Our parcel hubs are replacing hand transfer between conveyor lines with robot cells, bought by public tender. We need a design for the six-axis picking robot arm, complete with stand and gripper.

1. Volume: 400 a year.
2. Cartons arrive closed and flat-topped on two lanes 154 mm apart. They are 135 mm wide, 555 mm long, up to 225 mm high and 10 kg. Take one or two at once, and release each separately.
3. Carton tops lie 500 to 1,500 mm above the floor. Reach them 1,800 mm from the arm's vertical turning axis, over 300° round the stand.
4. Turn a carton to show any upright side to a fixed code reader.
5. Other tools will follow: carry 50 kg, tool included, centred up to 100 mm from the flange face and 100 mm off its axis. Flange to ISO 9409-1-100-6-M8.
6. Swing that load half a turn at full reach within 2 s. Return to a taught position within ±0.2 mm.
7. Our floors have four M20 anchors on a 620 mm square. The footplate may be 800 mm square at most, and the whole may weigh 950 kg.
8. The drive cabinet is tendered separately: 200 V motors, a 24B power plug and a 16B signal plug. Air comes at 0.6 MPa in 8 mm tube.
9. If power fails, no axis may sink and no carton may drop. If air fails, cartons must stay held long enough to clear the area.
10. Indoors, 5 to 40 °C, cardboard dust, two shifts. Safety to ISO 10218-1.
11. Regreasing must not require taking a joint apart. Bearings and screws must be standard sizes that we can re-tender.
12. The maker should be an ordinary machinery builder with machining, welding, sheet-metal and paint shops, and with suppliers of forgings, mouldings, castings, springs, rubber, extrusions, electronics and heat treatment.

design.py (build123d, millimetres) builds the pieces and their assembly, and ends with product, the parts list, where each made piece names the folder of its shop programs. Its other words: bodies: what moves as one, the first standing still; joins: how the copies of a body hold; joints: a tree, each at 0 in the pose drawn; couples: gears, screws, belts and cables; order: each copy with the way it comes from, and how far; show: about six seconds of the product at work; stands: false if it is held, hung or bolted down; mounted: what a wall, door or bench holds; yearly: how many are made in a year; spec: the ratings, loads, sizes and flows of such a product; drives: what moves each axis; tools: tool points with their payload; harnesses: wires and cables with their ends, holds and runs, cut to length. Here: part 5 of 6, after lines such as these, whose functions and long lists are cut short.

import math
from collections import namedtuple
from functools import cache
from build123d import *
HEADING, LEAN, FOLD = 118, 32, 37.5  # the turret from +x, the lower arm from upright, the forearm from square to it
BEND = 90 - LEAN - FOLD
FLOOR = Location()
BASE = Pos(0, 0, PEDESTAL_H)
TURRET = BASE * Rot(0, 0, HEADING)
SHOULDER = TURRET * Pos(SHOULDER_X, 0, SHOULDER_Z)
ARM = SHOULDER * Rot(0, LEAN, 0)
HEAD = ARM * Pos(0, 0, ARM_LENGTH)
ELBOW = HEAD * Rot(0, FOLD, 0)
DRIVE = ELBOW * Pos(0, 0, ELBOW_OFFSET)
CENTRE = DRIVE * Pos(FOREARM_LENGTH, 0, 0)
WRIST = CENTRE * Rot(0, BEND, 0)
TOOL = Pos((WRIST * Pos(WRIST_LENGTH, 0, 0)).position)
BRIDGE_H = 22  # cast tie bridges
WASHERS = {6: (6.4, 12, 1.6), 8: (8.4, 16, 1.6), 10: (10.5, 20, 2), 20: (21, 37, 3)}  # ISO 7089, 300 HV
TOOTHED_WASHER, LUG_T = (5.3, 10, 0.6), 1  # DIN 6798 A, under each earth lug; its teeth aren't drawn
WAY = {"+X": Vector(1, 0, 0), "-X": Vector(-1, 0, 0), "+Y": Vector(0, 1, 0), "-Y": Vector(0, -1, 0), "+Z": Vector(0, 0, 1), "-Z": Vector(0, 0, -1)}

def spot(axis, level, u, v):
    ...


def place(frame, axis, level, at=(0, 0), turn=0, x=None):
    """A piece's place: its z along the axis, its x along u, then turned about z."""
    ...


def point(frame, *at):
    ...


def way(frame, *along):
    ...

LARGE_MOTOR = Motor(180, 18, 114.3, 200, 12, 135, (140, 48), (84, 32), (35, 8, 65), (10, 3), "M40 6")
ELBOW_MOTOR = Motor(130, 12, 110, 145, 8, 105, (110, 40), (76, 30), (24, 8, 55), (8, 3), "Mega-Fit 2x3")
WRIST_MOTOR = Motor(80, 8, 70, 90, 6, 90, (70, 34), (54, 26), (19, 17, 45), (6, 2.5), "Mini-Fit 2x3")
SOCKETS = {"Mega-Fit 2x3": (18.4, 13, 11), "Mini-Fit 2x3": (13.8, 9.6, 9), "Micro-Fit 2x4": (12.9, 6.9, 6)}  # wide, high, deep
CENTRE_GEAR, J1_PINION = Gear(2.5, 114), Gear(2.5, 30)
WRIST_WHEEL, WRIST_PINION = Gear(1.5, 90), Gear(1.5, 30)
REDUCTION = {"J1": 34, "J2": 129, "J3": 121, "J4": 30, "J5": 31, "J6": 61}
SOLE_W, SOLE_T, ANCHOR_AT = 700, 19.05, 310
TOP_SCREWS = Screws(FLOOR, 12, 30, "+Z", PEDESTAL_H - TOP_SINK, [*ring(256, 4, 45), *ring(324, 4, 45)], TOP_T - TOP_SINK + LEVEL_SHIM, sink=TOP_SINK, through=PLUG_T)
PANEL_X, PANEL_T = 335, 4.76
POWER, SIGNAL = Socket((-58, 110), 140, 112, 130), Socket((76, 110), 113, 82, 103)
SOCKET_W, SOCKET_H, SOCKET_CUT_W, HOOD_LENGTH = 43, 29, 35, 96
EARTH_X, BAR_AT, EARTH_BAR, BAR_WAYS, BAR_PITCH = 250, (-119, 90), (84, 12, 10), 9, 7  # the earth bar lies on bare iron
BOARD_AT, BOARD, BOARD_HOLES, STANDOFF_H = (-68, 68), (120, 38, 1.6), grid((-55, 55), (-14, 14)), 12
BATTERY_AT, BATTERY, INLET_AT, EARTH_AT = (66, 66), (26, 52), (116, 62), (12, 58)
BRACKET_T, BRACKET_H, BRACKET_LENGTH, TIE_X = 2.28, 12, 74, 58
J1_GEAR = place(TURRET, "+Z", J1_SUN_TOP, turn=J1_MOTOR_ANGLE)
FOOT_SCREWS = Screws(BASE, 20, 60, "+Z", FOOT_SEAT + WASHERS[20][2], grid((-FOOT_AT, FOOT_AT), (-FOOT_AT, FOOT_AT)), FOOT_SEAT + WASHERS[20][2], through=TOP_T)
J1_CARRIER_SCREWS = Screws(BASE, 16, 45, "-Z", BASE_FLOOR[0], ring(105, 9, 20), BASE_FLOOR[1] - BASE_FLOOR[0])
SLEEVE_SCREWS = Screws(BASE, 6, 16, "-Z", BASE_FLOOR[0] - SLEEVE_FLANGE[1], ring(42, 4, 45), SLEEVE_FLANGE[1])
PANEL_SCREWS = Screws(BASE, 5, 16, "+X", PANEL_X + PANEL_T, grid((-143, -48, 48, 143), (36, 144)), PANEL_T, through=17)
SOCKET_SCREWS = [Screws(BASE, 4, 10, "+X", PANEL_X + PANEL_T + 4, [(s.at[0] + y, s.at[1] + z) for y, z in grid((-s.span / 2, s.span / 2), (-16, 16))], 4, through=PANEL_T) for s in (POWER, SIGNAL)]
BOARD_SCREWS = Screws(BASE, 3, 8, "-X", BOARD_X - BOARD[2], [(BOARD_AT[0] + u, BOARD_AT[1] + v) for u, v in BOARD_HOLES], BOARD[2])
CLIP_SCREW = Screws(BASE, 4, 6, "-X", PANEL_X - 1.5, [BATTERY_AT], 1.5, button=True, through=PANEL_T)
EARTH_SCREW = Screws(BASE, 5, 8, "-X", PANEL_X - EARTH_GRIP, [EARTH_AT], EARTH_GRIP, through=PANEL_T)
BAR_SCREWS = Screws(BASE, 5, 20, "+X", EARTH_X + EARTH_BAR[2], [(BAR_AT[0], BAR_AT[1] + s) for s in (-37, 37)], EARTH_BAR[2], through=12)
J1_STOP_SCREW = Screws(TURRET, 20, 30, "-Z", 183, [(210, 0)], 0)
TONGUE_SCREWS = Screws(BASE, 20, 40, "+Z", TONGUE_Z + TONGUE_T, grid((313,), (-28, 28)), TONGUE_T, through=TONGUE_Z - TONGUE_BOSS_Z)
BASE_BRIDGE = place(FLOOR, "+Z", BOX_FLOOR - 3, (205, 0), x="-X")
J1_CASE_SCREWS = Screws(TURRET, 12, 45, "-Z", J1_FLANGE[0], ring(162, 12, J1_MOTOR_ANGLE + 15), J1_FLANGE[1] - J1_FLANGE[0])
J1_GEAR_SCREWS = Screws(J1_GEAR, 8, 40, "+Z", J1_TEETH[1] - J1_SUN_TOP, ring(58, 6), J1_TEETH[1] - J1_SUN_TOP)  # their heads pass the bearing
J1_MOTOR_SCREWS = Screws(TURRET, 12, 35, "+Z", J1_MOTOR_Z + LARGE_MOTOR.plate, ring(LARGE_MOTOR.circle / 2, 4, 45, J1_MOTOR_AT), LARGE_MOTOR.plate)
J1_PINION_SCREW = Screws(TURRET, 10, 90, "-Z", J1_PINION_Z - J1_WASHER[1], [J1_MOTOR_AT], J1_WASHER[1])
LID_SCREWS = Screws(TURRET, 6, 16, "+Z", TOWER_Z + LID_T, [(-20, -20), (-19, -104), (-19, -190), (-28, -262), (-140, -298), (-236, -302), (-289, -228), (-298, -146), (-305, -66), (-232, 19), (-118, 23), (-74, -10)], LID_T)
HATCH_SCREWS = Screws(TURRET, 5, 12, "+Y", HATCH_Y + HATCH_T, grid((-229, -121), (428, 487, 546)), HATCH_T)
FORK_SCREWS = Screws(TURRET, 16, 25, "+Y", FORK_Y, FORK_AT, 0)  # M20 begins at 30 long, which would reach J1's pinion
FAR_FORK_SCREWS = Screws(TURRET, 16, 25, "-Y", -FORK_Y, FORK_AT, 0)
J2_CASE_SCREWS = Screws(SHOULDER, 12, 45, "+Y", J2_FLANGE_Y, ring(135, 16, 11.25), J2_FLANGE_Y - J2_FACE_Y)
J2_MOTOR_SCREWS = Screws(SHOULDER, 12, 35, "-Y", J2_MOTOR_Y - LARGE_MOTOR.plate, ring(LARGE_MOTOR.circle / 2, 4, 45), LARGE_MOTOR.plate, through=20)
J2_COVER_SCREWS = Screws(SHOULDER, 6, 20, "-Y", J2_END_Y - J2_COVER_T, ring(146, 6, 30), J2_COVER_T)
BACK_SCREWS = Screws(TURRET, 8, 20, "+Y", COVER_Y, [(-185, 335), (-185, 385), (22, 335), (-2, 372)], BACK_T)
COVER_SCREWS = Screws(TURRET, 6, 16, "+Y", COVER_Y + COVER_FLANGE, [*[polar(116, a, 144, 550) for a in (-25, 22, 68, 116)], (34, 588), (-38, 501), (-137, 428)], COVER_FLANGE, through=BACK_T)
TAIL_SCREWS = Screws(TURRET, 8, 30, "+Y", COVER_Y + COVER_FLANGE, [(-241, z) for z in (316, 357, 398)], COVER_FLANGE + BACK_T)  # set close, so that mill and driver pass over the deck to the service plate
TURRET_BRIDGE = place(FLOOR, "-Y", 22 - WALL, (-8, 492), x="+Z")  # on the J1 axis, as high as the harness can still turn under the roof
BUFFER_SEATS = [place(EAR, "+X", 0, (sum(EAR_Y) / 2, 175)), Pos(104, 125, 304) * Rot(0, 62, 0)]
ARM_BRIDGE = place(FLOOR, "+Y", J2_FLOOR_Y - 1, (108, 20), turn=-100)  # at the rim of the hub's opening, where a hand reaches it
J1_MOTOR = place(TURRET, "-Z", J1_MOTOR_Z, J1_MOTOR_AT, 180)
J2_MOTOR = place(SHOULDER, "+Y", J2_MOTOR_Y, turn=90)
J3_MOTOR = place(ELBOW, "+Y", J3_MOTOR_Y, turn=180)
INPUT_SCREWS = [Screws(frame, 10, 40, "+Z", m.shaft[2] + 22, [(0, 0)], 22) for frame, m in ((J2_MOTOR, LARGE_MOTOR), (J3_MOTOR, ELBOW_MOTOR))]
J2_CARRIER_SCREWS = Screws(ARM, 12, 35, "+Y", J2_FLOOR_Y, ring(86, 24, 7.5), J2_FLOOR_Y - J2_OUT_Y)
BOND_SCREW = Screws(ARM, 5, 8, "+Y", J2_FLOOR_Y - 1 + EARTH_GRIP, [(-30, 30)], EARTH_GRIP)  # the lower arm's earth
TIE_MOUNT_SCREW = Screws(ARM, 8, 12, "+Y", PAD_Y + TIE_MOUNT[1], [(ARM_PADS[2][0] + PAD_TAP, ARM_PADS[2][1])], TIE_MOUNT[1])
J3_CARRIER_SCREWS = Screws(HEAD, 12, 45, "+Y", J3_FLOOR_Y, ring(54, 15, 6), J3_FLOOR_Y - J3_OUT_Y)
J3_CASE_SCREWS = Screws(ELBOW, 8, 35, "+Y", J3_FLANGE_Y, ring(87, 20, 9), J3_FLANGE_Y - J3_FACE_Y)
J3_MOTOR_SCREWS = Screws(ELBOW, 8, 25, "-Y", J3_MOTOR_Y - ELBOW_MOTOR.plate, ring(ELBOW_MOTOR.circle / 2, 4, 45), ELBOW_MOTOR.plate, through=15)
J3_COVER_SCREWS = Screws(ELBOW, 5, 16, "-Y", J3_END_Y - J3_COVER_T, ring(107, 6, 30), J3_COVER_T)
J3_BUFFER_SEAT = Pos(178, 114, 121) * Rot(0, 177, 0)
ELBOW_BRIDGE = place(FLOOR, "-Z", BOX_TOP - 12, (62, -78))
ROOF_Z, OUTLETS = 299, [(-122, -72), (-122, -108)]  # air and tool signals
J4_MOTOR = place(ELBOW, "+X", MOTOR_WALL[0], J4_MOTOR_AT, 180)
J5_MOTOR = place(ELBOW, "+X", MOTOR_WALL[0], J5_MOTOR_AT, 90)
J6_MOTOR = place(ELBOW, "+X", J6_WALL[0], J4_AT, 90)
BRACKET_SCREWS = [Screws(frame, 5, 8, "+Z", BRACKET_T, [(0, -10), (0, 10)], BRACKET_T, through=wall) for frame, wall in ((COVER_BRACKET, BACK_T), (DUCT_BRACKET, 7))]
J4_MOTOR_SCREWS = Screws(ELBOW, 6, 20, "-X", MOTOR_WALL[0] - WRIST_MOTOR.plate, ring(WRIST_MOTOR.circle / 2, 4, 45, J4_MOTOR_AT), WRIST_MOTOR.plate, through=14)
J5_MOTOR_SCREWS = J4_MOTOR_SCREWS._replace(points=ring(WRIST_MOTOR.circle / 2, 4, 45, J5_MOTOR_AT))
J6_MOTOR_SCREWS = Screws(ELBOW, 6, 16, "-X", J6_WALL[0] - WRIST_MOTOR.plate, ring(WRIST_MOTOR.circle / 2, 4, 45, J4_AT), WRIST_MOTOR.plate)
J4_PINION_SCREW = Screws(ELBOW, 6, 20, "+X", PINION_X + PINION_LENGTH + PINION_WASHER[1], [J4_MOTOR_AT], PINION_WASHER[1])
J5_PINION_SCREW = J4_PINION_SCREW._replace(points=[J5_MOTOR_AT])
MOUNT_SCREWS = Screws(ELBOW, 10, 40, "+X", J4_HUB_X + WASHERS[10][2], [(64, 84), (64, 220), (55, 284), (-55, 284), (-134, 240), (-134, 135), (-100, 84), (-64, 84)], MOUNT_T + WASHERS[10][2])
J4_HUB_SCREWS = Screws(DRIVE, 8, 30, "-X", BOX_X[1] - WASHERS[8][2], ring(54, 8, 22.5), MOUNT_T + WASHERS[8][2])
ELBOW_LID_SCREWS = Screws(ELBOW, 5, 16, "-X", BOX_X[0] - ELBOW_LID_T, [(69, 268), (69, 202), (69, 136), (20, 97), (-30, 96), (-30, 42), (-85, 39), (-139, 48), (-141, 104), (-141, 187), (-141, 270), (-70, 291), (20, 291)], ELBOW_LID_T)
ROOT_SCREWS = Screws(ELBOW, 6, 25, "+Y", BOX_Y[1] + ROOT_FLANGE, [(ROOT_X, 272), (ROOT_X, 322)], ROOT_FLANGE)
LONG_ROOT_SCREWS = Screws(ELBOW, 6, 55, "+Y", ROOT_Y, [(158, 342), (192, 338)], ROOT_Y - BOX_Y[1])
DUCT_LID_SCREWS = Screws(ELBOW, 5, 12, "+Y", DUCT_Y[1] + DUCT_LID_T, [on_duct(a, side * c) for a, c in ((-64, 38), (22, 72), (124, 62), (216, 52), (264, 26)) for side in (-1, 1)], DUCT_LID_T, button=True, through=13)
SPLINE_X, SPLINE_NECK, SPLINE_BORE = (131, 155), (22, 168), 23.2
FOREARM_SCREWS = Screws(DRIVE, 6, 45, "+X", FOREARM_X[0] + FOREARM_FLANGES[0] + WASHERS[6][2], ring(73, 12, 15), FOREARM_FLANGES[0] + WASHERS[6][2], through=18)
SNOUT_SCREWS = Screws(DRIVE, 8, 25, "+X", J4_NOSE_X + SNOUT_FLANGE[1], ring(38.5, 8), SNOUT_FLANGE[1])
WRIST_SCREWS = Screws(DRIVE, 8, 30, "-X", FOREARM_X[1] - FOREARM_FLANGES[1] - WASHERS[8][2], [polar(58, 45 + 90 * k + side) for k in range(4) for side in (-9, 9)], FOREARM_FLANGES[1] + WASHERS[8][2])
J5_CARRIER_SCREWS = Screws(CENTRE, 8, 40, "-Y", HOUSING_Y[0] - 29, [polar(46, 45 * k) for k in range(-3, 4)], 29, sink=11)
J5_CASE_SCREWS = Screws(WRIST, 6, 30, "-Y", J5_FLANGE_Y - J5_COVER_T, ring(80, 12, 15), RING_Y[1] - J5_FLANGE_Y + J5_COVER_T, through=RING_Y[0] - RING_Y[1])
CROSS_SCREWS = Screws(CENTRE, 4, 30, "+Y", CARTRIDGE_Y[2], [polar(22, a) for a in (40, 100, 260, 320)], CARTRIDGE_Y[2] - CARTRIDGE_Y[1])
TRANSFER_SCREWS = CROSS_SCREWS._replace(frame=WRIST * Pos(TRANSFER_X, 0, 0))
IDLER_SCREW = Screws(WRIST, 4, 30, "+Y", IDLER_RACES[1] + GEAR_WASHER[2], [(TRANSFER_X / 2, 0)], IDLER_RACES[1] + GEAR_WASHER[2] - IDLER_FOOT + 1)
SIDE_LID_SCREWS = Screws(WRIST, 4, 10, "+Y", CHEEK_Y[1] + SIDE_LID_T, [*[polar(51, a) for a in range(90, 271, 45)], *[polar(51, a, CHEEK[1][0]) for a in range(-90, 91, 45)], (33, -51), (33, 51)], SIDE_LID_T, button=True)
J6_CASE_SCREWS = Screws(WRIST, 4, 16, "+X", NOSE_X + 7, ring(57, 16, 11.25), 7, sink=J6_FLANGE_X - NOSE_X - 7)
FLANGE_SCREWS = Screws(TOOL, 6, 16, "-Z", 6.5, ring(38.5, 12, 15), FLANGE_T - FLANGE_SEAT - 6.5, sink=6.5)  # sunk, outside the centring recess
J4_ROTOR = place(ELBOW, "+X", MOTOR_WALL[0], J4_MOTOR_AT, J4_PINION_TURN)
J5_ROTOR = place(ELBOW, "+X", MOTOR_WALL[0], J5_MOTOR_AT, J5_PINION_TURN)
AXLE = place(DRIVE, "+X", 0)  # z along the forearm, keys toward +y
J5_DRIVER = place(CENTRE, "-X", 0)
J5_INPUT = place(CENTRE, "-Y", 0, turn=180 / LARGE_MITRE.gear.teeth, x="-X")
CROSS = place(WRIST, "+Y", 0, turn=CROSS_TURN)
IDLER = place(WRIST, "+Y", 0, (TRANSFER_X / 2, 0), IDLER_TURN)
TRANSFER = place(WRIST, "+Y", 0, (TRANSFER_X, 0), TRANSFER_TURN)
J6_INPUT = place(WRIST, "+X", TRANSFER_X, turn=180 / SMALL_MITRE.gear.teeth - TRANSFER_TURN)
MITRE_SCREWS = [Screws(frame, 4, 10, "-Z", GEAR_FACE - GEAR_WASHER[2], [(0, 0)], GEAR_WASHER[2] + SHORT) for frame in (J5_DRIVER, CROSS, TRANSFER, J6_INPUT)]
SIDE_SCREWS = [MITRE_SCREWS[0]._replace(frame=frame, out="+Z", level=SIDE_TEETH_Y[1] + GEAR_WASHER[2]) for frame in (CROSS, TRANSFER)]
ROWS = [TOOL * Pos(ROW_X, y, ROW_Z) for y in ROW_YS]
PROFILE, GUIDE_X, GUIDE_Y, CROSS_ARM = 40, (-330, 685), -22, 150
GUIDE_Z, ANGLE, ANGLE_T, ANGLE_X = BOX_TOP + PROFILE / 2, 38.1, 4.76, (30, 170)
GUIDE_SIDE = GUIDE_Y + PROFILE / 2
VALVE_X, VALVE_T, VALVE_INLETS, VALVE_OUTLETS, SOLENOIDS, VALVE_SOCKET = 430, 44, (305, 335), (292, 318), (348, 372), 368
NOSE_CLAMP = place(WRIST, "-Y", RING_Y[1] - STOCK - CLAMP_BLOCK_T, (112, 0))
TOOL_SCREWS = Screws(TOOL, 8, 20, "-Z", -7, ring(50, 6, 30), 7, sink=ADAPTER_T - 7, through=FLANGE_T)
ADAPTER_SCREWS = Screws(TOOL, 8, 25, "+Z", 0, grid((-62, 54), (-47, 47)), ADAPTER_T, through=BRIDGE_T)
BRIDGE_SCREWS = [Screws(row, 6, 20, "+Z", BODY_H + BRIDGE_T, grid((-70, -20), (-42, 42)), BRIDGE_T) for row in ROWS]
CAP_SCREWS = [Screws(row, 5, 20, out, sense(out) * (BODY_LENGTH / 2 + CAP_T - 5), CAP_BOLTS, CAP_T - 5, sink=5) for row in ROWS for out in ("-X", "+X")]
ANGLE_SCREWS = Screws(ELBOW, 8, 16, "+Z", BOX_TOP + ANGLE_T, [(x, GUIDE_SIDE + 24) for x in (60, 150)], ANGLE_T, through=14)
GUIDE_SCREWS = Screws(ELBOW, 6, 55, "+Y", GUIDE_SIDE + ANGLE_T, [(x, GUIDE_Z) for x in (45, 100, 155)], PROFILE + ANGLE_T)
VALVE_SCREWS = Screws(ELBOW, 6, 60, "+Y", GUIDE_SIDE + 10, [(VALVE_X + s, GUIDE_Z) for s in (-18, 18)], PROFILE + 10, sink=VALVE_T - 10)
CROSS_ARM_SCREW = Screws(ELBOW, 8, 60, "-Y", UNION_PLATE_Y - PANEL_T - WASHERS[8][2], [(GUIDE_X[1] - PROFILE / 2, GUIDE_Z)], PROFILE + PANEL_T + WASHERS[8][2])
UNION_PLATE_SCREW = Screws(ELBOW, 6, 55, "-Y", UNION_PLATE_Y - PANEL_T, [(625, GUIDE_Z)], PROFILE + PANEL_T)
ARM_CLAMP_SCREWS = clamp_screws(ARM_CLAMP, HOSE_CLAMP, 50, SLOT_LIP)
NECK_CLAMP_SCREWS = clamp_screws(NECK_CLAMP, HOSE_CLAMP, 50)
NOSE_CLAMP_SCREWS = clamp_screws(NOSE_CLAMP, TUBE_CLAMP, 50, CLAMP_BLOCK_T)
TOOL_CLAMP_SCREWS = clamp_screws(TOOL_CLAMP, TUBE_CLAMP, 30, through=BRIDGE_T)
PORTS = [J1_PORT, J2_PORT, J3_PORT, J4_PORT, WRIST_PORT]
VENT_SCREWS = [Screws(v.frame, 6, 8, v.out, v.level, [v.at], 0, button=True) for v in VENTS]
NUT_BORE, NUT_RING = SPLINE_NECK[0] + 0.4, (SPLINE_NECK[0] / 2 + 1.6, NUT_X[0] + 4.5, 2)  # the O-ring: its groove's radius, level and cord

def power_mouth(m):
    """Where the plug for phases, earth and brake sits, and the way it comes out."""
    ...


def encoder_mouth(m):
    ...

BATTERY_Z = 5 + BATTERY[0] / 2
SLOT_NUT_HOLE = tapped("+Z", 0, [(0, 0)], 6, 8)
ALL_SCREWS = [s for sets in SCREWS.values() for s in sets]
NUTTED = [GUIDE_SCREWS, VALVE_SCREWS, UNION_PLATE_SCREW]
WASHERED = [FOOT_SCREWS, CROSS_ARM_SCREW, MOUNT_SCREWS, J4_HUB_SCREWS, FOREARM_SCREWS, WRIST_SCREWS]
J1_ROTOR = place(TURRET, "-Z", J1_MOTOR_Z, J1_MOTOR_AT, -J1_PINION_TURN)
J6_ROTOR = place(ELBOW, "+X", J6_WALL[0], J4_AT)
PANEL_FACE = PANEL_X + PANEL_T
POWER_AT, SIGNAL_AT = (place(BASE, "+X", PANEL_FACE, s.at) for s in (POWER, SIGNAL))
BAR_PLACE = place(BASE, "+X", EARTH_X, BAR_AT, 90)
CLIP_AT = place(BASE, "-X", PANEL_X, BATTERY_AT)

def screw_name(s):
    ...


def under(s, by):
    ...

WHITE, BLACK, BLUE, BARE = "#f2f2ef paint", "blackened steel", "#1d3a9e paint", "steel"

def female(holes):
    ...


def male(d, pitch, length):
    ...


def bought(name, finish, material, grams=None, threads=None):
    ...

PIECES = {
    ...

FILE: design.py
    "Coupling hub": bought("clamp ring hub of a jaw coupling size 19, bore 12.7, axial screws", "aluminium", "aluminium"),
    "Coupling spider": bought("backlash-free spider for jaw coupling size 19, 98 Shore A, 17 N m", "red plastic", "TPU"),
    "Nut O-ring": {"bought": f"ORING {SPLINE_NECK[0]}x{NUT_RING[2]}"},
    "Sleeve seal": bought("lip seal 66 x 90 x 10", "black rubber", "rubber NBR"),
    "Tube seal": bought("lip seal 28 x 42 x 7", "black rubber", "rubber NBR"),
    "Wrist seal": bought("lip seal 55 x 65 x 8", "black rubber", "rubber NBR"),
    "Steady bush": bought("oil-filled bronze bush 1/2 x 11/16 x 1/2 inch", "bronze", "sintered bronze"),
    **{f"Washer M{d}": {"bought": f"ISO7089 M{d}", "finish": BLACK if d > 8 else "zinc flake steel"} for d in WASHERS},
    "Toothed washer": bought("toothed washer DIN 6798 A M5", "zinc steel", "spring steel"),
    "Large shim": bought("shim ring DIN 988 25 x 35 x 0.5", BARE, "steel"),
    "Small shim": bought("shim ring 10 x 12 x 0.5", BARE, "steel"),
    "Idler shim": bought("shim ring 10 x 13 x 1", BARE, "steel"),
    "Spacer shim": bought("shim ring DIN 988 50 x 62 x 0.5", BARE, "steel"),
    "Slot washer": bought("washer DIN 440 M6", "zinc steel", "steel"),
    "Nut M6": {"bought": "ISO7040 M6"},
    "Slot nut": bought("sliding slot nut M6 for 40 x 40 profile with 8 mm slot", "zinc steel", "steel", threads=female(SLOT_NUT_HOLE)),
    "Set screw": {"bought": "ISO4026 M5x5"},
    "Circlip": {**bought("retaining clip DIN 472 55", BLACK, "spring steel"), "flexible": True},
    "Support circlip": {**bought("retaining clip DIN 472 90", BLACK, "spring steel"), "flexible": True},
    "Dowel": {"bought": "ISO2338 8x16"},
    "Foot dowel": {"bought": "ISO2338 12x30"},
    "Stop pin": {"bought": "ISO2338 16x50"},
    "Buffer": bought("urethane stop buffer 32 x 12 with M8 stud", "#b87a2c plastic", "TPU", 25, male(8, 1.25, 12)),
    "Earth bar": bought("earth bar, 9 ways to 16 mm2", "brass", "brass"),
    "Standoff": {"bought": f"STANDOFF M3x{STANDOFF_H}"},
    "Shaft end washer": bought("hardened shaft end washer 11 x 44 x 8", BLACK, "steel"),
    "Pinion washer": bought("hardened shaft end washer 6.6 x 25 x 4", BLACK, "steel"),
    "Gear washer": bought("hardened shaft end washer 4.3 x 13 x 2", BLACK, "steel"),
    "Grease nipple": bought("grease nipple DIN 71412 M8", "zinc steel", "steel", threads=male(8, 1.25, 6)),
    "Power socket": bought("heavy-duty panel socket 24B with module frame, leading earth contact and locking clips, 400 V", "grey paint", "aluminium", 420),
    "Power hood": bought("heavy-duty plug 24B with top entry and gland", "grey paint", "aluminium", 520),
    "Panel socket": bought("heavy-duty panel socket 16B with 40-pole insert for 10 A and locking clips, 250 V", "grey paint", "aluminium", 250),
    "Plug hood": bought("heavy-duty plug 16B with top entry and gland", "grey paint", "aluminium", 330),
    "Air union": bought("bulkhead push-in union for 8 mm tube, M16x1.5", "nickel", "brass", 35, male(16, 1.5, 12)),
    "Brass union": bought("bulkhead push-in union for 8 mm tube, M16x1.5, bare brass", "brass", "brass", 35, male(16, 1.5, 12)),
    "Tool socket": bought("M12 8-pole panel feed-through, M16x1.5", "nickel", "brass", 30, male(16, 1.5, 12)),
    "Battery": bought("lithium battery pack 3.6 V 8.5 Ah with fuse and lead", "blue plastic", "steel", 56),
    "Battery clip": bought("snap clip for 26 mm", "black plastic", "PA6"),
    "Ejector": bought("multi-stage vacuum ejector with non-return flap, silencer and O-rings, 0.45 MPa, 105 l/min", "black plastic", "PA6", 150),
    "Vacuum switch": bought("vacuum switch with normally closed release valve, 24 V 2 W, M8 port, M8 socket", "black plastic", "PA6", 55, male(8, 1.25, 6)),
    "Valve block": bought("valve block with two normally open 3/2 solenoid valves 24 V 2 W and two sensor inputs", "#d9d5c8 paint", "aluminium", 700),
    "Hose clamp": bought("pipe clamp DIN 3015-1 for 30", "aluminium", "aluminium", 180),
    "Tube clamp": bought("pipe clamp DIN 3015-1 for 12.7", "black plastic", "PP", 25),
    "Tie mount": bought("screw-on cable tie mount 22 x 22 for M8", "white plastic", "PA6"),
    "Profile cap": bought("end cap for 40 x 40 profile", "light grey plastic", "PA6"),
    "Carton": {**bought("carton 555 x 135 x 225", "#d0892f card", "card", 4000), "prop": True},
}


def copies(name, *numbers):
    return [f"{name}-{k}" for k in numbers or (1,)]


def one(*names):
    return [name if name[-2] == "-" else name + "-1" for name in names]


def named(*sets):
    """The copies that these screws are."""
    names = []
    for s in sets:
        alike = [t for t in ALL_SCREWS if screw_name(t) == screw_name(s)]
        before = sum(len(t.points) for t in alike[:[t is s for t in alike].index(True)])
        names += copies(screw_name(s), *range(before + 1, before + 1 + len(s.points)))
    return names


def washers_of(*sets):
    """The copies that lie under these screws."""
    names = []
    for k, s in enumerate(WASHERED):
        before = sum(len(t.points) for t in WASHERED[:k] if t.d == s.d)
        if any(t is s for t in sets):
            names += copies(f"Washer M{s.d}", *range(before + 1, before + 1 + len(s.points)))
    return names


def housed(motor, k):
    return [f"{motor} motor {part}-{k}" for part in ("stator", "brake", "encoder")]


def motor(name, k):
    return [*housed(name, k), f"{name} motor rotor-{k}"]


def rings(size, k=1):
    return [f"Bearing {size} {race}-{k}" for race in ("inner", "outer")]


BODIES = {
    "frame": [],
    "turret": [*one("Turret", "Tower lid", "Service plate", "Cover back", "Cable cover", "J2 motor cover", "Tie bracket", "Buffer", "Buffer-2", "J1 reducer case", "J1 O-ring", "Bearing 6816 outer", "Sleeve seal", "J2 reducer case", "J2 O-ring"),
               *housed("Main", 1), *housed("Main", 2)],
    "j1 gear": one("Centre gear", "J1 reducer sun", "Bearing 6816 inner"),
    "j1 rotor": one("Main motor rotor", "J1 pinion", "Shaft end washer"),
    "j2 rotor": one("Main motor rotor-2", "J2 reducer input"),
    "lower arm": one("Lower arm", "J2 reducer carrier", "J3 reducer carrier", "J2 face ring", "J3 face ring", "Toothed washer-2", "Grease nipple-2", "Grease nipple-3", "Tie mount"),
    "j3 rotor": one("Elbow motor rotor", "J3 reducer input"),
    "elbow": [*one("Elbow housing", "J3 reducer case", "J3 O-ring", "J3 motor cover", "Elbow lid", "Elbow duct", "Duct lid", "Stop pad", "Buffer-3", "Tie bracket-2", "Air union-2", "Tool socket", "Bearing 6907 outer", "J4 mount", "J4 reducer hub", "J4 reducer flange",
                   "Circlip", "Dowel-2", "Dowel-3", "Snout", "Tube seal", "Bearing 6011 inner", "Guide angle", "Hose guide", "Cross arm", "Union plate", "Valve block", "Hose clamp"), *copies("Slot washer", *range(1, 7)), *copies("Slot nut", 1, 2),
              *housed("Elbow", 1), *housed("Wrist", 1), *housed("Wrist", 2), *housed("Wrist", 3), "Grease nipple-4", *copies("Stop pin", 1, 2, 3), *copies("Profile cap", 1, 2), *copies("Brass union", 1, 2), *copies("Nut M6", *range(1, 7))],
    "j4 rotor": one("Wrist motor rotor", "Wrist pinion", "Pinion washer"),
    "j4 gear": one("J4 wheel", "J4 reducer input"),
    "j5 rotor": one("Wrist motor rotor-2", "Wrist pinion-2", "Pinion washer-2"),
    "forearm": one("Forearm", "J4 reducer output", "Wrist housing", "Spacer shim", "Bearing spacer", "Bearing 6305 outer", "J5 reducer carrier", "J5 face ring", "Bearing cartridge", "Bearing 6811 inner", "Bearing 6900 outer-1", "Bearing 6900 outer-2", "Bearing 6011 outer", "Support circlip", "Hose clamp-2"),
    "j5 shaft": one("Tube shaft", "J5 wheel", "Seal nut", "Nut O-ring", "Key 6x4", "Large mitre gear", "Large shim", "Set screw", "Steady bush", "Steady bush-2", "Bearing 6907 inner", "Bearing 6305 inner", "Bearing R1212 outer", "Bearing 6800 outer"),
    "j5 input": one("J5 reducer input", "Key 6x4-2", "Large mitre gear-2", "Large shim-2", "Set screw-2"),
    "j6 shaft": one("Inner shaft", "Small shim", "Wrist motor rotor-3", "Coupling", "Coupling spider", "Coupling hub", "Key 3x3", "Small mitre gear", "Gear washer", "Bearing R1212 inner", "Bearing 6800 inner"),
    "wrist": [*one("Swing body", "J5 reducer case", "J5 O-ring", "J5 cover", "Bearing 6811 outer", "Bearing cartridge-2", "Wrist seal", "Idler pin", "Idler shim", "Gear washer-7", "Side lid", "J6 reducer case", "J6 O-ring", "Grease nipple-5", "Clamp block", "Tube clamp"),
              *copies("Bearing 6900 outer", 3, 4), *copies("Bearing 6900 inner", 5, 6)],
    "cross shaft": [*one("Side shaft", "Side gear", "Key 3x3-4", "Gear washer-5", "Key 3x3-2", "Small mitre gear-2", "Gear washer-2", "Small shim-2", "Race spacer"), *copies("Bearing 6900 inner", 1, 2)],
    "idler": ["Idler gear-1", *copies("Bearing 6900 outer", 5, 6)],
    "transfer shaft": [*one("Side shaft-2", "Side gear-2", "Key 3x3-5", "Gear washer-6", "Key 3x3-3", "Small mitre gear-3", "Gear washer-3", "Small shim-3", "Race spacer-2"), *copies("Bearing 6900 inner", 3, 4)],
    "j6 input": one("J6 reducer input", "Key 3x3-6", "Small mitre gear-4", "Gear washer-4", "Small shim-4"),
    "tool": [*one("J6 reducer carrier", "Tool flange", "Dowel", "Gripper adapter", "Gripper bridge", "Tube clamp-2", "Carton"), *copies("End cap", 1, 2, 3, 4),
             *[copy for name in ("Gripper body", "Foam pad", "Ejector", "Vacuum switch") for copy in copies(name, 1, 2)]],
}
LEGS, RAILS, PLUGS = (copies(name, 1, 2, 3, 4) for name in ("Pedestal leg", "Pedestal rail", "Leg plug"))
PRESSED = [
    ("Bearing 6816 inner", "Centre gear"), ("Sleeve seal", "Turret"), ("Tube seal", "Snout"), ("Wrist seal", "Swing body"), ("Bearing 6011 outer", "Forearm"), ("J4 wheel", "J4 reducer input"),
    ("Bearing 6907 inner", "J5 wheel"), ("Bearing 6907 outer", "Elbow housing"), ("Bearing 6305 inner", "Tube shaft"), ("Large mitre gear", "Tube shaft"),
    ("Bearing R1212 outer", "Tube shaft"), ("Bearing 6800 outer", "Tube shaft"), ("Bearing R1212 inner", "Inner shaft"), ("Bearing 6811 outer", "Swing body"),
    *[(f"Bearing 6900 outer-{k + 1}", seat) for k, seat in enumerate(["Bearing cartridge-1"] * 2 + ["Bearing cartridge-2"] * 2 + ["Idler gear"] * 2)],
    *[(standoff, "Connector plate") for standoff in copies("Standoff", 1, 2, 3, 4)], ("Dowel", "Tool flange"), ("Dowel-2", "Elbow housing"), ("Dowel-3", "Elbow housing"),
    ("Foot dowel", "Pedestal top"), ("Foot dowel-2", "Pedestal top"), ("Profile cap", "Cross arm"), ("Profile cap-2", "Hose guide"),
    ("Steady bush", "Tube shaft"), ("Steady bush-2", "Tube shaft"), *[(pin, "Elbow housing") for pin in copies("Stop pin", 1, 2, 3)],
]
JOINS = [
    *[[leg, plate, "weld"] for leg, plug in zip(LEGS, PLUGS) for plate in ("Pedestal sole-1", plug)],
    *[[rail, LEGS[k], "weld"] for rail, pair in zip(RAILS, ((2, 3), (1, 3), (0, 1), (0, 2))) for k in pair],
    *[[*one(*pair), "press"] for pair in PRESSED],
    ["Coupling-1", "Wrist motor rotor-3", "clamp"], ["Coupling hub-1", "Inner shaft-1", "clamp"],  # the hubs' slits and screws aren't drawn
    ["Battery-1", "Battery clip-1", "clamp"],
    ["Power hood-1", "Power socket-1", "snap"], ["Plug hood-1", "Panel socket-1", "snap"],
    ["Stop pad-1", "Elbow housing-1", "glue"],
    *[[f"Foam pad-{k}", f"Gripper body-{k}", "glue"] for k in (1, 2)],
]


# ---------------------------------------------------------------- how it moves
def hinge(name, on, moves, frame, axis, span=None):
    return {"name": name, "type": "hinge", "on": on, "moves": moves, "at": point(frame, 0, 0, 0), "axis": way(frame, *WAY[axis]), **({"range": span} if span else {})}


def spindle(name, on, frame, axis="+Z"):
    return hinge(name, on, name, frame, axis)


def geared(follows, drive, ratio, *between, **how):
    return {"follows": follows, "drive": drive, "ratio": ratio, "between": one(*between), **how}


def drive(joint, name, k, rated, peak, speed, **how):
    return {"joint": joint, "by": [f"{name} motor {part}-{k}" for part in ("stator", "rotor")], "rated": rated, "peak": peak, "speed": speed, "brake": True, **how}


SWING = HEADING - 180
JOINTS = [
    hinge("j1", "frame", "turret", TURRET, "+Z", [-165 - SWING, 165 - SWING]),
    hinge("j2", "turret", "lower arm", SHOULDER, "+Y", [-80 - LEAN, 135 - LEAN]),
    hinge("j3", "lower arm", "elbow", HEAD, "+Y", [-180 - FOLD, 80 - FOLD]),
    hinge("j4", "elbow", "forearm", DRIVE, "+X", [-360, 360]),
    hinge("j5", "forearm", "wrist", CENTRE, "+Y", [-125 - BEND, 125 - BEND]),
    hinge("j6", "wrist", "tool", TOOL, "-Z", [-450 - SWING, 450 - SWING]),
    spindle("j1 gear", "turret", J1_GEAR), spindle("j1 rotor", "turret", J1_ROTOR, "-Z"), spindle("j2 rotor", "turret", J2_MOTOR), spindle("j3 rotor", "elbow", J3_MOTOR),
    spindle("j4 gear", "elbow", AXLE), spindle("j4 rotor", "elbow", J4_ROTOR),
    spindle("j5 input", "forearm", CENTRE, "+Y"), spindle("j5 shaft", "forearm", AXLE), spindle("j5 rotor", "elbow", J5_ROTOR),
    spindle("j6 input", "wrist", J6_INPUT), spindle("transfer shaft", "wrist", TRANSFER), spindle("idler", "wrist", IDLER), spindle("cross shaft", "wrist", CROSS), spindle("j6 shaft", "forearm", AXLE),
]
WRIST_STAGE = -WRIST_WHEEL.teeth / WRIST_PINION.teeth
# The J5 shaft also turns with J4, and the J6 shaft with J4 and J5, for which the controller makes up. Here each follows its own axis only
COUPLES = [
    geared("j1 gear", "j1", REDUCTION["J1"], "J1 reducer sun", "J1 reducer carrier", unit=True),
    geared("j1 rotor", "j1 gear", -CENTRE_GEAR.teeth / J1_PINION.teeth, "J1 pinion", "Centre gear"),
    geared("j2 rotor", "j2", REDUCTION["J2"], "J2 reducer input", "J2 reducer carrier", unit=True),
    geared("j3 rotor", "j3", -REDUCTION["J3"], "J3 reducer input", "J3 reducer carrier", unit=True),
    geared("j4 gear", "j4", -REDUCTION["J4"], "J4 reducer input", "J4 reducer output", unit=True),
    geared("j4 rotor", "j4 gear", WRIST_STAGE, "Wrist pinion", "J4 wheel"),
    geared("j5 input", "j5", -REDUCTION["J5"], "J5 reducer input", "J5 reducer case", unit=True),
    geared("j5 shaft", "j5 input", -1, "Large mitre gear", "Large mitre gear-2"),
    geared("j5 rotor", "j5 shaft", WRIST_STAGE, "Wrist pinion-2", "J5 wheel"),
    geared("j6 input", "j6", REDUCTION["J6"], "J6 reducer input", "J6 reducer carrier", unit=True),
    geared("transfer shaft", "j6 input", -1, "Small mitre gear-3", "Small mitre gear-4"),
    geared("idler", "transfer shaft", -1, "Idler gear", "Side gear-2"),
    geared("cross shaft", "idler", -1, "Side gear", "Idler gear"),
    geared("j6 shaft", "cross shaft", 1, "Small mitre gear", "Small mitre gear-2"),
]
# Rated: the motor's torque times the ratio, less 15% in the reducer and 2 to 3% in each gear pair; on J1 the reducer sets the limit.
# The speeds are those of a move. Without end the motors give their rated torque up to their rated power: 1500, 2000 and 3000 rpm.
DRIVES = [
    drive("j1", "Main", 1, 2000, 4900, 180), drive("j2", "Main", 2, 3050, 7600, 180), drive("j3", "Elbow", 1, 1200, 3000, 180),
    drive("j4", "Wrist", 1, 240, 600, 255), drive("j5", "Wrist", 2, 240, 600, 255, **{"with": "j4"}),
    drive("j6", "Wrist", 3, 150, 375, 370, **{"with": "j4"}),  # it turns with j5 as well
]


# ---------------------------------------------------------------- how it goes together
def put(names, frame, side, travel):
    return {"put": one(names) if isinstance(names, str) and names[0] != "@" else [names] if isinstance(names, str) else names, "from": way(frame, *WAY[side]), "travel": travel}


def screw_in(s, beyond=0):
    return put(named(s), s.frame, s.out, s.length + s.sink + 5 + beyond)


def fasten(names, s, travel, beyond=0):
    """Puts the pieces on from the side of their screws, and screws them down."""
    under_heads = washers_of(s)
    return [put(names, s.frame, s.out, travel), *[put(under_heads, s.frame, s.out, s.length + beyond)] * bool(under_heads), screw_in(s, beyond)]


def reach_in(names, s, lift, reach):
    """One by one, from the side, under what overhangs them."""
    outward = [spot(s.out, 0, *p).normalized() * reach for p in s.points]
    return [{"put": [name], "path": [way(s.frame, *WAY[s.out] * lift), way(s.frame, *side)]} for name, side in zip(names, outward)]


def group(name, first, *steps):
    return {"group": name, "steps": [{"put": one(first) if isinstance(first, str) else first}, *steps]}


def unit(joint, *parts):
    return one(*[f"{joint} reducer {part}" for part in parts])


def o_ring(joint):
    return {"put": [f"{joint} O-ring-1"], "in_place": "opened"}


def key_in(name, frame, lift, along):
    """Along its shaft, and down into the seat."""
    return {"put": [name], "path": [way(frame, lift, 0, 0), way(frame, 0, 0, along)]}


def mitre(k, frame):
    return [put(f"Small mitre gear-{k}", frame, "-Z", 20), *fasten(f"Gear washer-{k}", MITRE_SCREWS[k - 1], 10)]


def cartridge_group(k, frame):
    return group(f"cartridge {k}", f"Bearing cartridge-{k}", put(rings("6900", 2 * k - 1), frame, "-Z", 12), put(f"Race spacer-{k}", frame, "+Z", 35), put(rings("6900", 2 * k), frame, "+Z", 12),
                 put(f"Side shaft-{k}", frame, "+Z", 60), put(f"Small shim-{k + 1}", frame, "-Z", 20), put(copies("Key 3x3", k + 1, k + 3), frame, "+X", 30), *mitre(k + 1, frame))


def nuts(s):
    before = sum(len(t.points) for t in NUTTED[:[t is s for t in NUTTED].index(True)])
    return [put(copies(name, *range(before + 1, before + 1 + len(s.points))), place(s.frame, s.out, 0), "-Z", 20) for name in ("Slot washer", "Nut M6")]


def wrist_motor_group(k, frame, screw):
    return group(f"wrist motor {k}", motor("Wrist", k), put(f"Wrist pinion-{k}", frame, "+Z", 40), *fasten(f"Pinion washer-{k}", screw, 10))


def row_group(k):
    row, (near, far) = ROWS[k - 1], CAP_SCREWS[2 * k - 2:2 * k]
    return group(f"row {k}", f"Gripper body-{k}", *fasten(f"End cap-{2 * k - 1}", near, 20), put(f"Ejector-{k}", row, "+X", 300), *fasten(f"End cap-{2 * k}", far, 20),
                 put(f"Foam pad-{k}", row, "-Z", 20), put(f"Vacuum switch-{k}", row, "+Z", 20))


ORDER = [
    {"put": ["Pedestal sole-1"]}, put(LEGS, FLOOR, "+Z", 20), *[put(rail, FLOOR, "+Z", 120) for rail in RAILS], put(PLUGS, FLOOR, "+Z", 30),
    put(copies("Level shim", 1, 2, 3, 4), FLOOR, "+Z", 20), *fasten("Pedestal top", TOP_SCREWS, 20), put(copies("Foot dowel", 1, 2), FLOOR, "+Z", 20),
    group("base", "Base", *fasten("Stop tongue", TONGUE_SCREWS, 30), put("J1 face ring", BASE, "+Z", 100)),
    group("centre gear", "Centre gear", put(rings("6816"), TURRET, "+Z", 20)),
    group("j1 reducer", unit("J1", "carrier", "case", "sun"), o_ring("J1"), put("J1 bore face ring", BASE, "-Z", 10), *fasten("@centre gear", J1_GEAR_SCREWS, 20)),
    group("foot", "Turret", put("Sleeve seal", TURRET, "-Z", 140), *fasten("@j1 reducer", J1_CASE_SCREWS, 120), screw_in(J1_STOP_SCREW),
          *fasten("@base", J1_CARRIER_SCREWS, 120, 70), *fasten("Cable sleeve", SLEEVE_SCREWS, 310, 70), *fasten("Earth bar", BAR_SCREWS, 100, 80), screw_in(FORK_SCREWS), screw_in(FAR_FORK_SCREWS)),
    put("@foot", FLOOR, "+Z", 30), *reach_in(washers_of(FOOT_SCREWS), FOOT_SCREWS, 20, 250), *reach_in(named(FOOT_SCREWS), FOOT_SCREWS, 65, 250),
    *[put(f"Buffer-{k}", TURRET * at, "+Z", 20) for k, at in enumerate(BUFFER_SEATS, 1)],
    group("j2 reducer", unit("J2", "carrier", "case"), o_ring("J2"), put("J2 face ring", ARM, "+Y", 10)),
    *fasten("@j2 reducer", J2_CASE_SCREWS, 100),
    group("j2 motor", motor("Main", 2), *fasten("J2 reducer input", INPUT_SCREWS[0], 80, 60)),
    *fasten("@j2 motor", J2_MOTOR_SCREWS, 280, 120),
    *fasten("Lower arm", J2_CARRIER_SCREWS, 260, 80),
    *fasten("Cover back", BACK_SCREWS, 30), *fasten("Tie bracket", BRACKET_SCREWS[0], 30),
    group("j3 reducer", unit("J3", "carrier", "case"), o_ring("J3"), put("J3 face ring", ARM, "+Y", 10)),
    group("j3 motor", motor("Elbow", 1), *fasten("J3 reducer input", INPUT_SCREWS[1], 70, 30)),
    wrist_motor_group(1, J4_ROTOR, J4_PINION_SCREW), wrist_motor_group(2, J5_ROTOR, J5_PINION_SCREW),
    group("j4 reducer", unit("J4", "hub", "flange", "output", "input"), *fasten("J4 mount", J4_HUB_SCREWS, 90), put("J4 wheel", DRIVE, "-X", 50),
          *fasten("Snout", SNOUT_SCREWS, 20, 60), put("Tube seal", DRIVE, "+X", 20)),
    group("seal nut", "Seal nut", o_ring("Nut")),
    group("elbow", "Elbow housing", *fasten("@j3 reducer", J3_CASE_SCREWS, 130, 70), *fasten("@j3 motor", J3_MOTOR_SCREWS, 280, 160),
          *fasten("@wrist motor 1", J4_MOTOR_SCREWS, 380, 290), *fasten("@wrist motor 2", J5_MOTOR_SCREWS, 380, 290),
          put(rings("6907"), DRIVE, "+X", 90), put("Circlip", DRIVE, "+X", 90), put("J5 wheel", DRIVE, "+X", 100), put("@seal nut", DRIVE, "-X", 300), put(copies("Dowel", 2, 3), DRIVE, "+X", 20), *fasten("@j4 reducer", MOUNT_SCREWS, 70),
          put(one("Air union-2", "Tool socket"), ELBOW, "+Z", 40), put(copies("Stop pin", 1, 2, 3), ELBOW, "+Y", 35), put("Stop pad", ELBOW, "+Y", 35), put("Buffer-3", ELBOW * J3_BUFFER_SEAT, "+Z", 20)),
    put("@elbow", ELBOW, "-Y", 200), screw_in(J3_CARRIER_SCREWS, 100),
    group("forearm", "Forearm", put(rings("6011"), DRIVE, "-X", 130), put("Support circlip", DRIVE, "-X", 110)),
    *fasten("@forearm", FOREARM_SCREWS, 140), put("Spacer shim", DRIVE, "+X", 20), put("Bearing spacer", DRIVE, "+X", 20),
    group("shafts", "Tube shaft", put("Steady bush", AXLE, "-Z", 180), put("Steady bush-2", AXLE, "+Z", 180), put(rings("6305"), AXLE, "+Z", 50), put("Large shim", AXLE, "+Z", 40), put("Key 6x4", AXLE, "+X", 30), put("Large mitre gear", AXLE, "+Z", 40), put("Set screw", J5_DRIVER, "+Y", 10),
          put(rings("6800"), AXLE, "+Z", 20), put("Inner shaft", AXLE, "-Z", 870), put(rings("R1212"), AXLE, "-Z", 180), put("Small shim", AXLE, "+Z", 30),
          key_in("Key 3x3-1", AXLE, 3, 30), *mitre(1, J5_DRIVER)),
    put("@shafts", DRIVE, "+X", 1000),
    cartridge_group(1, CROSS), cartridge_group(2, TRANSFER),
    group("j5 reducer", unit("J5", "carrier", "case", "input"), o_ring("J5"), put("J5 face ring", CENTRE, "+Y", 10), put("Large shim-2", J5_INPUT, "-Z", 40), key_in("Key 6x4-2", J5_INPUT, 4, -50), put("Large mitre gear-2", J5_INPUT, "-Z", 40), put("Set screw-2", J5_INPUT, "+Y", 10)),
    group("j6 reducer", unit("J6", "carrier", "case", "input"), o_ring("J6"), put("Small shim-4", J6_INPUT, "-Z", 20), put("Key 3x3-6", J6_INPUT, "+X", 30), *mitre(4, J6_INPUT)),
    group("idler", "Idler gear", put(rings("6900", 5), IDLER, "-Z", 12), put("Idler shim", IDLER, "+Z", 12), put(rings("6900", 6), IDLER, "+Z", 12), put("Idler pin", IDLER, "-Z", 20)),
    put("Wrist housing", DRIVE, "+X", 180), *reach_in(washers_of(WRIST_SCREWS), WRIST_SCREWS, 8, 100), *reach_in(named(WRIST_SCREWS), WRIST_SCREWS, 32, 100),
    group("swing body", "Swing body", {"put": rings("6811"), "path": [way(WRIST, 0, -30, 0), way(WRIST, -120, 0, 0)]}),
    put("@swing body", CENTRE, "+X", 160),
    *fasten("@j5 reducer", J5_CARRIER_SCREWS, 90), *fasten("J5 cover", J5_CASE_SCREWS, 30),
    *fasten("@cartridge 1", CROSS_SCREWS, 100, 30), put("Wrist seal", WRIST, "+Y", 45), *fasten("@cartridge 2", TRANSFER_SCREWS, 100, 30),
    put(copies("Side gear", 1, 2), WRIST, "+Y", 30), *fasten("Gear washer-5", SIDE_SCREWS[0], 20), *fasten("Gear washer-6", SIDE_SCREWS[1], 20),
    put("@idler", WRIST, "+Y", 40), *fasten("Gear washer-7", IDLER_SCREW, 20), *fasten("Side lid", SIDE_LID_SCREWS, 20),
    *fasten("@j6 reducer", J6_CASE_SCREWS, 80), *fasten("Tool flange", FLANGE_SCREWS, 20),
    put("Coupling hub", DRIVE, "-X", 190),
    group("wrist motor 3", motor("Wrist", 3), put("Coupling", J6_ROTOR, "+Z", 40), put("Coupling spider", J6_ROTOR, "+Z", 20)),
    *fasten("@wrist motor 3", J6_MOTOR_SCREWS, 180, 90),
    *[put(f"Grease nipple-{k + 1}", p.frame, p.out, 20) for k, p in enumerate(PORTS)], *map(screw_in, VENT_SCREWS),
    group("duct", "Elbow duct", *fasten("Tie bracket-2", BRACKET_SCREWS[1], 70, 60)),

    *fasten("@duct", ROOT_SCREWS, 120, 80), screw_in(LONG_ROOT_SCREWS), *fasten("Toothed washer-2", BOND_SCREW, 100, 100),
    group("j1 motor", motor("Main", 1), put("J1 pinion", TURRET, "-Z", 80), *fasten("Shaft end washer", J1_PINION_SCREW, 10)),
    *fasten("@j1 motor", J1_MOTOR_SCREWS, 400, 250),
    group("connector plate", "Connector plate", put(copies("Standoff", 1, 2, 3, 4), BASE, "+X", 20), *fasten("Power socket", SOCKET_SCREWS[0], 20), *fasten("Panel socket", SOCKET_SCREWS[1], 20),
          *fasten("Encoder board", BOARD_SCREWS, 20), *fasten("Battery clip", CLIP_SCREW, 20, 25), put("Battery", BASE, "+Y", 120), put("Air union", BASE, "+X", 40), *fasten("Toothed washer", EARTH_SCREW, 10)),
    *fasten("@connector plate", PANEL_SCREWS, 50),
    *fasten("Cable cover", COVER_SCREWS, 30, 50), screw_in(TAIL_SCREWS), *fasten("Service plate", HATCH_SCREWS, 30), *fasten("Tower lid", LID_SCREWS, 30), *fasten("J2 motor cover", J2_COVER_SCREWS, 130),
    *fasten("J3 motor cover", J3_COVER_SCREWS, 40), *fasten("Duct lid", DUCT_LID_SCREWS, 20), *fasten("Elbow lid", ELBOW_LID_SCREWS, 90),
    *fasten("Tie mount", TIE_MOUNT_SCREW, 20), *fasten("Guide angle", ANGLE_SCREWS, 30),
    group("hose guide", "Hose guide", put("Cross arm", ELBOW, "+Y", 20), *fasten("Union plate", CROSS_ARM_SCREW, 10), screw_in(UNION_PLATE_SCREW), *nuts(UNION_PLATE_SCREW),
          put(copies("Brass union", 1, 2), ELBOW, "+Y", 30), put(copies("Slot nut", 1, 2), ELBOW, "+Y", 100), put("Profile cap", ELBOW, "+Y", 20), put("Profile cap-2", ELBOW, "-X", 20),
          *fasten("Valve block", VALVE_SCREWS, 20), *nuts(VALVE_SCREWS), *fasten("Hose clamp", ARM_CLAMP_SCREWS, 20)),
    put("@hose guide", ELBOW, "+Z", 120), screw_in(GUIDE_SCREWS), *nuts(GUIDE_SCREWS),
    *fasten("Hose clamp-2", NECK_CLAMP_SCREWS, 20), put("Clamp block", NOSE_CLAMP, "+Z", 20), *fasten("Tube clamp", NOSE_CLAMP_SCREWS, 20),
    put("Dowel", TOOL, "-Z", 20), *fasten("Gripper adapter", TOOL_SCREWS, 20),
    row_group(1), row_group(2),
    group("gripper", "Gripper bridge", put("@row 1", TOOL, "-Z", 40), screw_in(BRIDGE_SCREWS[0]), put("@row 2", TOOL, "-Z", 40), screw_in(BRIDGE_SCREWS[1]), *fasten("Tube clamp-2", TOOL_CLAMP_SCREWS, 20)),
    put("@gripper", TOOL, "-Z", 80), *reach_in(named(ADAPTER_SCREWS), ADAPTER_SCREWS, 27, 150),
    put(one("Power hood", "Plug hood"), BASE, "+X", 30), put("Carton", TOOL, "-Z", 20),
]

# The cabinet (three-phase 200 V, 10 kVA) holds the six drives, the supplies and the two-channel stop circuit, which cuts the drives and drops the brakes.
# Motor phases, 200 V: J1 22 A, J2 33 A, J3 14 A, J4 to J6 5 A, at rated torque and 0.85 N m/A, from each drive through the power socket to its motor's plug.
# They are fine-stranded wires for 180 C, sized for a bundle of 18 loaded ones. Earth comes in on the socket's leading contact and is shared out on the earth bar.
# Brakes, 24 V, 1.2 A at most: from the cabinet's brake outputs through the same socket and plugs.
# Encoders, 5 V, 0.15 A each, with one twisted pair each: through the signal socket and the encoder board, which adds 3.6 V from the battery.
# Every screen (FG) runs on by its drain wire from the encoder's case to the drive, and meets the earthed plate at the board's standoffs.
# Tool, 24 V, 0.5 A: two valve outputs and two switch inputs, through the signal socket and the elbow's tool socket. Air runs beside them: 0.6 MPa at the base, 0.45 at the ejectors.
# Without power the valves stand open and the ejectors go on; without air their flaps keep the vacuum in. Only a live output shuts a valve and opens the row's release.
MOTORS = [("Main", 1, J1_MOTOR, LARGE_MOTOR, 6, 22), ("Main", 2, J2_MOTOR, LARGE_MOTOR, 10, 33), ("Elbow", 1, J3_MOTOR, ELBOW_MOTOR, 2.5, 14),
          *[("Wrist", k + 1, at, WRIST_MOTOR, 0.75, 5) for k, at in enumerate((J4_MOTOR, J5_MOTOR, J6_MOTOR))]]
# The link from the signal socket to the board is two cables, each for three axes: net and colour of their cores
LINKS = [[("+5V", "red"), ("GND", "black"), *zip([f"D{axis}{line}" for axis in axes for line in "PN"], ("green", "yellow", "grey", "pink", "blue", "violet")), ("FG", "bare")] for axes in ((1, 2, 3), (4, 5, 6))]
LINK_NETS = [net for cores in LINKS for net, colour in cores]
TOOL_NETS = [("+24V", "brown"), ("0V", "blue"), ("VALVE1", "white"), ("VALVE2", "green"), ("SWITCH1", "yellow"), ("SWITCH2", "grey"), ("FG", "bare")]
BOARD_ROWS = {"J1": 9, "J2": 11, "J3": 12}
LOWER_R, UPPER_R = 15, 11  # the bundle below and above the turret


def encoder_cores(axis):
    """The board's socket for this axis, and (net, pin, colour) of each core and of the drain wire."""
    ref, k = "J2" if axis < 4 else "J3", (axis - 1) % 3
    row, pairs = BOARD_ROWS[ref], [("+5V", "GND", "red", "black"), (f"D{axis}P", f"D{axis}N", "green", "yellow"), ("VBAT", "GND", "orange", "brown")]
    cores = [core for pin, (a, b, one_colour, other) in enumerate(pairs, 3 * k + 1) for core in ((a, pin, one_colour), (b, pin + row, other))]
    return ref, [*cores, ("FG", (10, 11, 10 + row)[k], "bare")]


def end(copy, by, frame, at, out, **more):
    return {"on": copy, "by": by, "at": point(frame, *at), "out": way(frame, *out), **more}


def knot(frame, at, along, **how):
    return {"at": point(frame, *at), "along": way(frame, *Vector(along).normalized()), **how}


def via(frame, *spots):
    return [point(frame, *at) for at in spots]


def on_bracket(k, r):
    return knot(BRACKET_SCREWS[k - 1].frame, (TIE_X, 0, BRACKET_H + BRACKET_T + r), (1, 0, 0), tie=f"Tie bracket-{k}")


def on_bridge(copy, frame, r):
    return knot(frame, (0, 0, BRIDGE_H + r), (1, 0, 0), tie=copy)


def motor_ends(axis, name, k, frame, m):
    both = {"keyed": f"coded and labelled for axis {axis}", **({"after": "@j1 motor"} if axis == 1 else {})}
    across = (0, 1, 0) if m.plug in SOCKETS else (0, 0, 1)
    return {f"m{axis}": end(f"{name} motor stator-{k}", m.plug, frame, *power_mouth(m), row=way(frame, *across), **both),
            f"e{axis}": end(f"{name} motor encoder-{k}", "Micro-Fit 2x4", frame, *encoder_mouth(m), row=way(frame, 0, 1, 0), **both)}


def wire(mm2, colour):
    return f"{mm2:g} mm2 flex {'silicone' if mm2 in (2.5, 10) else 'PTFE'} {colour}"


def motor_wires(axis, size, amps):
    module, first = ("heavy", 3 * axis - 2) if axis < 3 else ("light", 3 * axis - 8)
    brake = 1.5 if size == 2.5 else 0.5
    leads = [*[(f"{phase}{axis}", f"{module}.{first + k}", wire(size, colour), amps) for k, (phase, colour) in enumerate(zip("UVW", ("red", "white", "black")))],
             ("PE", f"bar.{axis + 1}", wire(size, "green-yellow"), 0),
             (f"BRAKE{axis}", f"brakes.{2 * axis - 1}", wire(brake, "orange"), 1.2), (f"BRAKE0V{axis}", f"brakes.{2 * axis}", wire(brake, "blue"), 1.2)]
    return [[net, start, f"m{axis}.{k}", kind, load] for k, (net, start, kind, load) in enumerate(leads, 1)]


def encoder_cable(axis):
    ref, cores = encoder_cores(axis)
    return {"kind": "6x0.14 screened twisted-pair robot cable", "d": 5, "from": ref, "to": f"e{axis}", "cores": [[net, str(pin), str(k + 1), colour, 0.15] for k, (net, pin, colour) in enumerate(cores)]}


def link_cable(k):
    pins = [str(k * len(LINKS[k]) + n + 1) for n in range(len(LINKS[k]))]
    return {"kind": "8x0.14 screened twisted-pair cable", "d": 5.4, "from": "signal", "to": "J1", "cores": [[net, pin, pin, colour, 0.45] for pin, (net, colour) in zip(pins, LINKS[k])]}


def tool_cable(start, finish, first=1):
    return {"kind": "6x0.14 screened robot cable", "d": 5, "from": start, "to": finish, "cores": [[net, str(first + k), str(k + 1), colour, 0.5] for k, (net, colour) in enumerate(TOOL_NETS)]}


def hose(start, finish, d=8, bore=5):
    return {"kind": f"black PU hose {d}x{bore}", "d": d, "from": start, "to": finish}


def sleeved(*run):
    return {"via": list(run), "cover": "black braid"}


def board(ref):
    return {"board": "Encoder board-1", "ref": ref}


def module(poles, along, **rating):
    return end("Connector plate-1", f"heavy-duty {poles}", POWER_AT, (along, 0, -PANEL_T - 4), (0, 0, -1), drawn="Power socket-1", keyed="fixed in the frame", **rating)


# The power socket's frame takes six modules: two of 3 x 40 A for J1 and J2, two of 8 x 16 A for J3 to J6, one of 12 x 10 A for the brakes, and a blank.
BAR_FACE = (-EARTH_BAR[1] / 2, EARTH_BAR[2] / 2)
ARM_HARNESS = {
    "name": "Arm", "after": "@duct",
    "ends": {
        "heavy": module(6, -29, amps=40, mm2=10), "light": module(16, 0, amps=16, mm2=4), "brakes": module(12, 22, amps=10, mm2=2.5),
        "leading": end("Power socket-1", "ferrule", POWER_AT, (-49, 0, -PANEL_T - 4), (0, 0, -1)),
        "bar": end("Earth bar-1", "ferrule", BAR_PLACE, (0, *BAR_FACE), (0, -1, 0), pins={str(k + 1): point(BAR_PLACE, (BAR_WAYS // 2 - k) * BAR_PITCH, *BAR_FACE) for k in range(BAR_WAYS)}),
        "signal": end("Connector plate-1", "heavy-duty 40", SIGNAL_AT, (0, 0, -PANEL_T - 4), (0, 0, -1), drawn="Panel socket-1", amps=10),
        "earth": end("Toothed washer-1", "ring M5", BASE, (PANEL_X - TOOTHED_WASHER[2], *EARTH_AT), (-0.6, 0, 0.8), row=way(BASE, -1, 0, 0)),
        "bond": end("Toothed washer-2", "ring M5", under(BOND_SCREW, LUG_T)[0], (0, 0, 0), (0.3, -0.8, 0.5), row=way(ARM, 0, 1, 0)),
        "inlet": end("Air union-1", "fitting", BASE, (PANEL_FACE - 20, *INLET_AT), (-1, 0, 0)),
        "outlet": end("Air union-2", "fitting", ELBOW, (*OUTLETS[0], ROOF_Z - 20), (0, 0, -1)),
        "tool": end("Tool socket-1", "M12 8", ELBOW, (*OUTLETS[1], ROOF_Z - 20), (0, 0, -1)),
        **{ref: board(ref) for ref in BOARD_ROWS},
        **{name: plug for axis, (*sizes, mm2, amps) in enumerate(MOTORS, 1) for name, plug in motor_ends(axis, *sizes).items()},
    },
    "holds": {
        "power": knot(BASE, (282, -55, 102), (-1, 0.5, -0.5)), "link": knot(BASE, (278, 58, 104), (-1, -0.5, -0.2)), "box": knot(BASE, (240, 0, 48), (-1, 0, -0.1)),
        "base": on_bridge("Base-1", BASE * BASE_BRIDGE, LOWER_R), "turret": on_bridge("Turret-1", TURRET * TURRET_BRIDGE, LOWER_R),
        "column": knot(TURRET, (-16, -26, 527), (-0.5, 0, 0.87)), "tower": knot(TURRET, (-86, -22, 480), (0, 0, -1)),
        "cover": on_bracket(1, UPPER_R), "arm": on_bridge("Lower arm-1", ARM * ARM_BRIDGE, UPPER_R),
        "duct": on_bracket(2, UPPER_R), "elbow": on_bridge("Elbow housing-1", ELBOW * ELBOW_BRIDGE, UPPER_R),
        "room": knot(ELBOW, (12, -84, 296), (-1, -0.1, -0.6)), "rear": knot(ELBOW, (-62, -88, 215), (-0.6, 0, -1)), "neck": knot(ELBOW, (-92, -112, 48), (0.1, 0, -1)),
    },
    "runs": [
        ["heavy", 63, "power"], ["light", 53, "power"], ["brakes", 60, "power"], ["leading", 75, "power"], ["power", 125, "box"], ["bar", 130, "box"],
        ["earth", 140, *via(BASE, (290, 12, 76)), "box"], ["inlet", 180, "box"], ["J2", 165, "box"], ["J3", 120, "box"],
        ["signal", 58, "link"], ["J1", 270, *via(BASE, (262, -40, 85)), "link"], ["link", 102, "box"],
        sleeved("box", 35.3, "base"),
        # Through J1 the wires, cables and hose lie loose and greased, without a braid, so that each twists by itself over the whole run. They are tied with J1 at mid-travel.
        ["base", 880, *via(BASE, (135, 18, 36), (70, 88, 28), (-20, 88, 28), (-48, 30, 32), (-8, 0, 85), (0, 0, 280)), "turret"],
        sleeved("turret", 36.5, "column"),
        sleeved("column", 205, *via(TURRET, (-42, -55, 532), (-32, -92, 505), (5, -122, 474)), "m2"),
        ["column", 390, *via(TURRET, (-50, -55, 538), (-30, -98, 512), (30, -125, 506), (78, -200, 500), (124, -248, 494)), "e2"],
        sleeved("column", 113, *via(TURRET, (-54, -24, 538)), "tower"),
        sleeved("tower", 262, *via(TURRET, (-105, -22, 400), (-170, -12, 398), (-222, -4, 415)), "m1"),
        ["tower", 375, *via(TURRET, (-115, -15, 420), (-172, -15, 445), (-215, -50, 520), (-220, -110, 551)), "e1"],
        sleeved("tower", 465, *via(TURRET, (-80, -5, 372), (-85, 60, 350), (-95, 150, 350), (-60, 215, 355)), "cover"),
        sleeved("cover", 550, *via(TURRET, (150, 216, 520), (200, 208, 570), (170, 190, 620), (112, 170, 606), (100, 150, 545), (160, 138, 490), (232, 136, 505)), "arm",
                1060, *via(ARM, (88, 130, 200), (60, 128, 450)), *via(HEAD, (18, 132, -90)), *via(ELBOW, (0, 170, -10), (22, 208, 35)), "duct"),
        ["arm", 230, *via(ARM, (80, 128, 75), (20, 122, 95), (-14, 116, 66)), "bond"],
        sleeved("duct", 485, *via(ELBOW, (120, 200, 190), (140, 140, 258), (147, 85, 305), (140, -30, 308)), "elbow", 53, "room"),
        ["room", 115, *via(ELBOW, (0, -84, 262), (34, -82, 244)), "m4"], ["room", 130, *via(ELBOW, (-26, -106, 268), (-20, -88, 242)), "e4"],
        ["room", 115, *via(ELBOW, (0, -108, 275), (36, -100, 270)), "m5"], ["room", 71, "e5"], ["room", 115, "rear"],
        ["rear", 145, *via(ELBOW, (-95, -72, 195)), "outlet"], ["rear", 255, *via(ELBOW, (-95, -108, 180)), "tool"],
        ["rear", 145, *via(ELBOW, (-100, -45, 215)), "m6"], ["rear", 215, *via(ELBOW, (-130, -55, 190), (-195, -35, 215)), "e6"],
        ["rear", 185, *via(ELBOW, (-95, -100, 120)), "neck"], ["neck", 65, "m3"], ["neck", 130, *via(ELBOW, (-82, -160, 30), (-80, -195, 14)), "e3"],
    ],
    "wires": [
        *[lead for axis, (*sizes, mm2, amps) in enumerate(MOTORS, 1) for lead in motor_wires(axis, mm2, amps)],
        ["PE", "leading.1", "bar.1", wire(10, "green-yellow")], ["PE", "bar.8", "bond.1", wire(2.5, "green-yellow")], ["PE", "bar.9", "earth.1", wire(6, "green-yellow")],
    ],
    "cables": [*[encoder_cable(axis) for axis in range(1, 7)], link_cable(0), link_cable(1), tool_cable("signal", "tool", len(LINK_NETS) + 1), hose("inlet", "outlet")],
}
BATTERY_LEAD = {
    "name": "Battery lead", "after": "Battery-1",
    "ends": {"cell": end("Battery-1", "lead", CLIP_AT, (-BATTERY[1] / 2, 0, BATTERY_Z), (-1, 0, 0), row=way(CLIP_AT, 0, 1, 0), pitch=4), "J4": board("J4")},
    "runs": [["cell", 85, "J4"]],
    "wires": [["CELL1", "cell.1", "J4.1", "AWG24 red", 0.01], ["GND", "cell.2", "J4.2", "AWG24 black", 0.01]],
}


def floor_lead(name, plug, kind, d, y, reach, length):
    """From the connector plate, in an arch, down beside the pedestal and on toward the cabinet."""
    arch = via(BASE, (reach - 150, y, 100), (reach - 40, y, 20), (reach, y, -120), (reach + 10, y, -480), (reach - 70, y, -640))
    return {"name": name, "ends": {"robot": plug, "cabinet": {"by": "open", "at": [SOLE_W / 2 - 20, y, SOLE_T + d / 2 + 0.5], "out": [1, 0, 0]}},
            "runs": [["robot", length, *arch, "cabinet"]], "cables": [{"kind": kind, "d": d, "from": "robot", "to": "cabinet"}]}


def hood_end(socket, hood, frame):
    return end(socket, "heavy-duty 40", frame, (0, 0, HOOD_LENGTH), (0, 0, 1), drawn=hood, keyed="sizes differ")


def on_guide(x):
    return knot(ELBOW, (x, GUIDE_Y, GUIDE_Z + PROFILE / 2 + 8), (1, 0, 0), tie="Hose guide-1")


def in_clamp(copy, clamp, frame, side=1):
    return knot(frame, (0, 0, clamp.height / 2), (side, 0, 0), by=copy)


def valve_end(by, x, z, side, **more):
    return end("Valve block-1", by, ELBOW, (VALVE_X + x, GUIDE_SIDE + VALVE_T / 2, z), (side, 0, 0), **more)


FLOOR_LEADS = [
    floor_lead("Power lead", hood_end("Power socket-1", "Power hood-1", POWER_AT), "ready-made motor and brake cable", 30, POWER.at[0], 720, 1305),
    floor_lead("Signal lead", hood_end("Panel socket-1", "Plug hood-1", SIGNAL_AT), "ready-made screened encoder cable", 18, -12, 750, 1370),
    floor_lead("Air line", end("Air union-1", "fitting", BASE, (PANEL_FACE + 16, *INLET_AT), (1, 0, 0)), "black PU hose 8x5", 8, -32, 700, 1390),
]
